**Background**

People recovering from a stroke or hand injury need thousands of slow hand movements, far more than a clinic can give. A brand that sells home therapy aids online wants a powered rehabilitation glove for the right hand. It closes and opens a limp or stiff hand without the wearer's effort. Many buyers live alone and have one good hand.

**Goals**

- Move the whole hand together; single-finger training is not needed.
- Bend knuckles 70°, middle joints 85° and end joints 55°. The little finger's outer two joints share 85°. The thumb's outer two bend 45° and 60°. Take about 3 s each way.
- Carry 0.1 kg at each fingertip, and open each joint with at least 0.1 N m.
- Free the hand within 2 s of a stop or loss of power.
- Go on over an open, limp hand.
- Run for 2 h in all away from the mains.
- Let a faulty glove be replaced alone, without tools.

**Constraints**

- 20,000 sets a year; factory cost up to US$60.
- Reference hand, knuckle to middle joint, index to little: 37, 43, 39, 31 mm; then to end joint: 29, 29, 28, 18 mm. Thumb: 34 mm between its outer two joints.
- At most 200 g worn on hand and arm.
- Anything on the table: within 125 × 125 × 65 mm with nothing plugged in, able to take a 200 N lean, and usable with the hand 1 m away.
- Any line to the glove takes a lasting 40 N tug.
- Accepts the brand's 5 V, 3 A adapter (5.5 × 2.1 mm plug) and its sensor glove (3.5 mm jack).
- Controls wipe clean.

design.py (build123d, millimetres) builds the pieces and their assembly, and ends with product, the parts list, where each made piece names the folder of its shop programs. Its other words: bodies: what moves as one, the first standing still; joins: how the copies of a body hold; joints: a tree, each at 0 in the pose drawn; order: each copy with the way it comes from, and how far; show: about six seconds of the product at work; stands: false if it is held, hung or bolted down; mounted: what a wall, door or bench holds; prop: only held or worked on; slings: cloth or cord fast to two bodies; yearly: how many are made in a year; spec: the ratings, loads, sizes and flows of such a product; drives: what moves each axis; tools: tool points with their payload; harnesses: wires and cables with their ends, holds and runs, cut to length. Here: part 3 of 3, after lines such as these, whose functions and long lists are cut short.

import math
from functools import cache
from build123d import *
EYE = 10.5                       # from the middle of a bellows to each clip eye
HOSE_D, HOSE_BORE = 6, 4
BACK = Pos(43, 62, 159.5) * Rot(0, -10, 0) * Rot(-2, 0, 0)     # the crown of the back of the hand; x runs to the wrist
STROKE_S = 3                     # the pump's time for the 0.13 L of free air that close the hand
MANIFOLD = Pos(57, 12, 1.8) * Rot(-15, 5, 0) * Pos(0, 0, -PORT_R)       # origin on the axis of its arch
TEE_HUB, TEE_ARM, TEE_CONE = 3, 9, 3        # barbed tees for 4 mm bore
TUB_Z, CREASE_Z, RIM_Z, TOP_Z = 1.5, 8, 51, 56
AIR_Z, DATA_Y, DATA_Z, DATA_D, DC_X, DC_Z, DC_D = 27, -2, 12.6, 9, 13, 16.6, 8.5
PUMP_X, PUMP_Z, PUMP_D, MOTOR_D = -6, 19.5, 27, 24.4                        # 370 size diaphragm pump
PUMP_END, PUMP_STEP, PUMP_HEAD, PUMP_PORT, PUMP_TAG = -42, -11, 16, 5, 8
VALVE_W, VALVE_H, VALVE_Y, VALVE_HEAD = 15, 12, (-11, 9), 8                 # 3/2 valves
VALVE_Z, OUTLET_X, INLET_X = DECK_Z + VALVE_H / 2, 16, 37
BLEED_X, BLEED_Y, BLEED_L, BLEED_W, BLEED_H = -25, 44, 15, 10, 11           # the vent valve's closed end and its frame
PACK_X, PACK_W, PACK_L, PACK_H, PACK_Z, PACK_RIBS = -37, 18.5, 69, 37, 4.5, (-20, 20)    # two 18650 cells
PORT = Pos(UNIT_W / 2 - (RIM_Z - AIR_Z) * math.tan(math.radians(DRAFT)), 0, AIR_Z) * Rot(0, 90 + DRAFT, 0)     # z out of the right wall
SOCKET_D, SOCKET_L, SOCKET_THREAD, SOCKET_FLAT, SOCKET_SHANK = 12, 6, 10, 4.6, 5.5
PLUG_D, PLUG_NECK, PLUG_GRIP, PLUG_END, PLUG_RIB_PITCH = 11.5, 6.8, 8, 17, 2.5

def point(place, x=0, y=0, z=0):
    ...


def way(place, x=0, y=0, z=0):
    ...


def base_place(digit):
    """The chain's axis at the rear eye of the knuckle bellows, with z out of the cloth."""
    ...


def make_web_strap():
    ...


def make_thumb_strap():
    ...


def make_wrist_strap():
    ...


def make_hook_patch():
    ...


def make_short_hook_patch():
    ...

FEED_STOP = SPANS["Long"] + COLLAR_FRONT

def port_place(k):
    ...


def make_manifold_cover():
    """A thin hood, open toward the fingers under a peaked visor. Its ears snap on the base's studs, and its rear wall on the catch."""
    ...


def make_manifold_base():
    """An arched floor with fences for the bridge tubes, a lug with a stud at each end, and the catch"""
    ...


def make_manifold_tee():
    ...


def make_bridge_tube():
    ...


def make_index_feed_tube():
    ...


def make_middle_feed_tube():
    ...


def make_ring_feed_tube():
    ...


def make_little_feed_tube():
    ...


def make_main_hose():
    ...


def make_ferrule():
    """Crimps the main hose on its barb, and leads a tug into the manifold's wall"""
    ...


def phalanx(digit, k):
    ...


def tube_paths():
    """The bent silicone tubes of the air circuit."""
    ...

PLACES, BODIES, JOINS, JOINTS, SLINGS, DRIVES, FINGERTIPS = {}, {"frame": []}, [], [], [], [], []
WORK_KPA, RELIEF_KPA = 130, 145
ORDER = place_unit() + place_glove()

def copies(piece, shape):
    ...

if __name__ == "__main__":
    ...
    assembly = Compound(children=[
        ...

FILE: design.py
        *copies("Thumb distal phalanx", phalanx("thumb", 1)),  # Thumb distal phalanx
        *copies("Hook patch", make_hook_patch()),  # Hook patch
        *copies("Short hook patch", make_short_hook_patch()),  # Short hook patch
        *copies("Web strap", make_web_strap()),  # Web strap
        *copies("Thumb strap", make_thumb_strap()),  # Thumb strap
        *copies("Wrist strap", make_wrist_strap()),  # Wrist strap
        *copies("Manifold base", make_manifold_base()),  # Manifold base
        *copies("Manifold tee", make_manifold_tee()),  # Manifold tee
        *copies("Bridge tube", make_bridge_tube()),  # Bridge tube
        *copies("Index feed tube", make_index_feed_tube()),  # Index feed tube
        *copies("Middle feed tube", make_middle_feed_tube()),  # Middle feed tube
        *copies("Ring feed tube", make_ring_feed_tube()),  # Ring feed tube
        *copies("Little feed tube", make_little_feed_tube()),  # Little feed tube
        *copies("Main hose", make_main_hose()),  # Main hose
        *copies("Ferrule", make_ferrule()),  # Ferrule
        *copies("Manifold cover", make_manifold_cover()),  # Manifold cover
    ])


# ---------------------------------------------------------------- wiring and hoses
# DC_IN   5 V from a 3 A adapter, through the rear socket, a 3 A fuse, Q5 (blocks a reversed adapter) and Q6 (cuts off from 5.7 V):
#         VSYS through two diodes, and the charger (0.6 A), which rests while the glove runs
# VSYS    3.7 V 2.25 A from the pack, through the battery lead, a 3 A fuse and Q4, which hands over to the adapter's 4.6 V.
#         The controller senses the adapter and measures VSYS, and pulses pump and coils with a duty of 3.7 V / VSYS
# VDRIVE  from VSYS through the stop switch Q8, which conducts only while the power key's own latch holds RUN; pump 1.35 A: switch Q1, pump lead
# VCOIL   from VDRIVE through a 1 A fuse; reversing valves 0.32 A each, vent valve 0.14 A: switches Q2, Q3 and Q10, their own leads
# VAUX    from VSYS through a 0.5 A fuse and the display lead, 0.1 A: a 3.3 V regulator for the LEDs and a 3.0 V one for the keys, both on I2C
# +3V3    20 mA from the regulator: controller, buzzer, pressure sensor (on the board) and the sensor glove's jack
# The power key cuts pump and valves without controller or bus, and its latch drops by itself after an hour; the controller also
# stops them when the pack's thermistor, which it reads as a share of VSYS, is at 50 C. Without current the vent valve falls open,
# so that pressure or vacuum leaves the glove within a second and the hand comes free
def socket(ref, board="Main board-1"):
    return {"board": board, "ref": ref}


def fitting(copy, place, x):
    return {"on": copy, "by": "fitting", "at": point(place, x), "out": way(place, x=1)}


def valve_lead(name, k, x, via):
    return {"name": f"{name} valve lead", "after": f"@{name.lower()} valve",
            "ends": {"coil": {"on": f"Valve-{k}", "by": "lead", "at": [x + 5.5, VALVE_Y[0], VALVE_Z + 3], "out": [0, -1, 0], "row": [0, 0, 1]},
                     "board": {**socket(f"J{3 + k}"), "keyed": "by wire colour"}},
            "runs": [["coil", 40, *via, "board"]],
            "wires": [["VCOIL", "coil.1", "board.1", "AWG28 red", 0.32], [f"{name.upper()}_LOW", "coil.2", "board.2", f"AWG28 {('blue', 'white')[k - 1]}", 0.32]]}


HARNESSES = [
    {"name": "Battery lead", "after": "@inlet valve",
     "ends": {"pack": {"on": "Battery-1", "by": "lead", "at": [PACK_X + PACK_W / 2, -31.5, 33], "out": [1, 0, 0], "row": [0, 1, 0]}, "board": socket("J2")},
     "holds": {"tape": {"by": "tape", "on": "Tub-1", "at": [2, -48.3, 37], "along": [1, 0, 0]}},
     "runs": [["pack", 42, "tape", 38, "board"]],
     "wires": [["PACK", "pack.1", "board.1", "AWG22 red", 2.25], ["NTC", "pack.2", "board.2", "AWG26 yellow", 0.001], ["GND", "pack.3", "board.3", "AWG22 black", 2.25]]},
    {"name": "Pump lead", "after": "@pump",
     "ends": {"motor": {"on": "Pump-1", "by": "solder", "at": [PUMP_X + 1, PUMP_END - 2, PUMP_Z], "out": [1, 0, 0],
                        "pins": {pin: [PUMP_X + 1, PUMP_END - 2, PUMP_Z + side * PUMP_TAG] for pin, side in (("1", 1), ("2", -1))}}, "board": socket("J3")},
     "runs": [["motor", 40, [11, -42, 29], "board"]],
     "wires": [["VDRIVE", "motor.1", "board.1", "AWG24 red", 1.35], ["PUMP_LOW", "motor.2", "board.2", "AWG24 black", 1.35]]},
    valve_lead("Outlet", 1, OUTLET_X, [[28, -21, 38]]),
    valve_lead("Inlet", 2, INLET_X, [[43, -22, 34]]),
    {"name": "Vent valve lead", "after": "Vent valve-1",
     "ends": {"coil": {"on": "Vent valve-1", "by": "lead", "at": [BLEED_X + 5.5, BLEED_Y - BLEED_W / 2 + 1, AIR_Z + 1.5], "out": [0, -1, 0], "row": [1, 0, 0]},
              "board": socket("J8")},
     "runs": [["coil", 40, [-19, 27, 31], [-14, 27, 34], "board"]],
     "wires": [["VCOIL", "coil.1", "board.1", "AWG28 red", 0.14], ["VENT_LOW", "coil.2", "board.2", "AWG28 green", 0.14]]},
    {"name": "Display lead", "after": "@main board",
     "ends": {"main": socket("J6"), "display": socket("J1", "Display board-1")},
     "runs": [["main", 85, [14, -28, 34], [18, -40, 41], [22, -32, 44], "display"]],
     "wires": [[net, f"main.{pin}", f"display.{pin}", f"AWG28 {colour}", 0.1] for pin, (net, colour) in
               enumerate((("VAUX", "red"), ("SDA", "green"), ("SCL", "yellow"), ("KEY", "white"), ("GND", "black"), ("RUN", "blue")), 1)]},
    {"name": "Thumb hose", "after": "End plug-5",         # on the bare barb, before Collar-5 and Long clip-5
     "ends": {"tee": {**fitting("Manifold tee-1", BACK * MANIFOLD * port_place(0), TEE_ARM), "after": "@thumb chain"},
              "barb": fitting("Long link-5", BACK * base_place("thumb"), FEED_STOP)},
     "runs": [["tee", 130, *[point(BACK, *p) for p in ((87, -29, -11), (97, -41, -32), (76, -50, -47))], "barb"]],
     "cables": [{"kind": "black PU hose 6x4", "d": HOSE_D, "from": "tee", "to": "barb"}]},
]


# ---------------------------------------------------------------- product
def made(material, finish, *names, **more):
    return {name: {"folder": name.lower().replace(" ", "_"), "material": material, "finish": finish, **more} for name in names}


def named(ending):
    return [piece for piece in PLACES if piece.endswith(ending)]


ORANGE, BLACK_CLOTH, FLESH = "#e8790f fabric", "#151515 fabric", "#c98a68 rubber"
GRASP = {joint["name"]: round((0.35 if "thumb" in joint["name"] else 0.65) * joint["range"][1]) for joint in JOINTS}     # fingers and thumb come together
GRASP |= {"little middle joint": 45, "little end joint": 30}

product = {
    "name": "Pneumatic hand rehabilitation glove with pump unit",
    "yearly": 20000,
    "pieces": {
        # Nylon and elastane on SBR foam, and nylon hook tape
        **made("fabric", BLACK_CLOTH, "Wrap", *named("patch")),
        **made("fabric", ORANGE, *named("panel"), flexible=True),
        **made("fabric", ORANGE, *named(("pocket", "strap"))),
        # The bellows are of PP with EPDM (a blow-moulding TPV, Shore 87 A, 50 MPa)
        **made("PP", "#111111 plastic", "Bellows", flexible=True),
        **made("stainless spring steel 301", "stainless steel", *named("clip"), set=True),
        **made("PP", "#111111 plastic", *named("link"), "End plug"),
        **made("TPU", "black rubber", *named("pad"), "Collar", "Bridge tube", *named("feed tube"), "Main hose"),
        **made("ABS", "#26282a plastic", "Manifold cover", "Manifold base", "Pump clamp"),
        **made("ABS", "#f1ebe0 plastic", "Tub", "Frame"),
        **made("PC", "#14171b plastic", "Top"),                                 # smoked, so that the LEDs shine through
        **made("PET", "black plastic", "Top tape"),
        **made("PET", "white plastic", "Diffuser"),
        **made("foam", "dark grey foam", "Pump sleeve", "Motor sleeve", "Battery cushion"),
        **made("FR4", "green plastic", "Main board", "Display board"),
        **made("spring steel", "nickel", "Key spring"),
        **made("ABS", "white plastic", "Air plug"),
        **made("acetal (POM)", "white plastic", "Air socket",
               threads=[{"male": True, "d": SOCKET_THREAD, "pitch": 0.75, "from": [0, 0, -1], "to": [0, 0, -SOCKET_SHANK]}]),
        **made("silicone", "clear", "Stopper"),
        **made("silicone", "#dfe3e0 rubber", *[f"{name} tube" for name in (*tube_paths(), "Joiner", "Socket", "Sensor")]),
        "Pump": {"bought": "diaphragm air and vacuum pump, 370 motor, 3.7 V 5 W, 4 L/min, +150 / -60 kPa", "finish": "zinc steel", "grams": 68},
        "Valve": {"bought": "miniature 3/2 solenoid valve for air and vacuum, -80 to +200 kPa, 3.7 V 1.2 W, frame 15 x 12 x 20, with leads", "finish": "zinc steel", "grams": 16},
        "Vent valve": {"bought": "miniature 2/2 solenoid vent valve, normally open, orifice 1.6, -80 to +200 kPa, 3.7 V 0.5 W, frame 15 x 10 x 11, with leads",
                       "finish": "zinc steel", "grams": 7},
        "Relief valve": {"bought": f"miniature relief valve {RELIEF_KPA} kPa, barb for 3 mm bore", "material": "acetal (POM)", "finish": "blue plastic", "grams": 1},
        "Filter": {"bought": "push-on porous air filter and silencer for a 3.3 mm port", "material": "HDPE", "finish": "white plastic", "grams": 0.3},
        "Line tee": {"bought": "barbed tee for 3 mm bore tube", "material": "acetal (POM)", "finish": "white plastic", "grams": 0.3},
        "Manifold tee": {"bought": "barbed tee for 4 mm bore tube", "material": "acetal (POM)", "finish": "black plastic", "grams": 0.5},
        "Pressure sensor": {"bought": "pressure sensor XGZP6859D, -100 to 200 kPa, 3.3 V", "finish": "black plastic", "grams": 0.4},
        "Battery": {"bought": "lithium-ion pack 2 x 18650 in parallel, 3.7 V 4.4 Ah, with protection board, thermistor and leads", "finish": "blue plastic", "grams": 95},
        "Socket nut": {"bought": "thin panel nut M10x0.75, hexagon 12, 2 thick, brass", "material": "brass", "finish": "nickel", "grams": 0.78,
                       "threads": [{"male": False, "d": SOCKET_THREAD, "pitch": 0.75, "from": [0, 0, 0], "to": [0, 0, 2]}]},
        "Cuff binding": {"bought": "elastic binding tape 7 x 1, from the reel", "material": "fabric", "finish": BLACK_CLOTH, "grams": 0.6},
        **{piece: {"bought": "woven heat-seal seam tape 14 x 0.3, from the reel", "material": "fabric", "finish": ORANGE, "grams": 0.05}
           for piece in ("Seam tape", "Thumb seam tape")},
        "Ferrule": {"bought": "crimp ferrule for 6 mm hose, 7.4 x 4.5, aluminium", "material": "aluminium 1050-H14", "finish": "aluminium", "grams": 0.2},
        "O-ring": {"bought": "ORING 4.5x1.5"},
        "Housing screw": {"bought": "TAPPING 2.5x10"},
        "Board screw": {"bought": "TAPPING 2.2x6"},
        "Foot": {"bought": "FOOT 10x2"},
        **{piece: {"bought": f"the wearer's {piece.lower()}", "prop": True, "material": "silicone", "finish": FLESH} for piece in named("phalanx")},
        **{piece: {"bought": "the wearer's hand and sleeved forearm", "prop": True, "material": "silicone", "finish": finish}
           for piece, finish in (("Hand", FLESH), ("Forearm", "#d9d3da fabric"))},
    },
    "bodies": BODIES,
    "joins": JOINS,
    "joints": JOINTS,
    "slings": SLINGS,
    "drives": DRIVES,
    "tools": FINGERTIPS,
    "harnesses": HARNESSES,
    "order": ORDER,
    "show": [{"move": GRASP, "seconds": STROKE_S}, {"move": dict.fromkeys(GRASP, 0), "seconds": STROKE_S}],
    "stands": False,
    "mounted": ["Forearm-1"],    # the wearer holds the glove up; the unit stands on its feet
    "spec": {
        "grams": 550,
        "loads": [{"on": "Top-1", "newtons": 200, "way": [0, 0, -1], "at": [0, 0, TOP_Z]},          # a hand leans on the unit
                  {"on": "Air plug-1", "newtons": 40, "way": [1, 0, 0], "at": point(PORT, z=PLUG_END)}],    # a tug on the hose
        "volts": 3.7, "watts": 7.2, "run_hours": 2,
        "flows": [{"of": "air", "bar": WORK_KPA / 100, "in": [PUMP_X, PUMP_HEAD + 3, PUMP_Z + PUMP_PORT], "out": point(place, z=-EYE), "bore": 1.7}
                  for place in PLACES["End plug"]],
    },
}
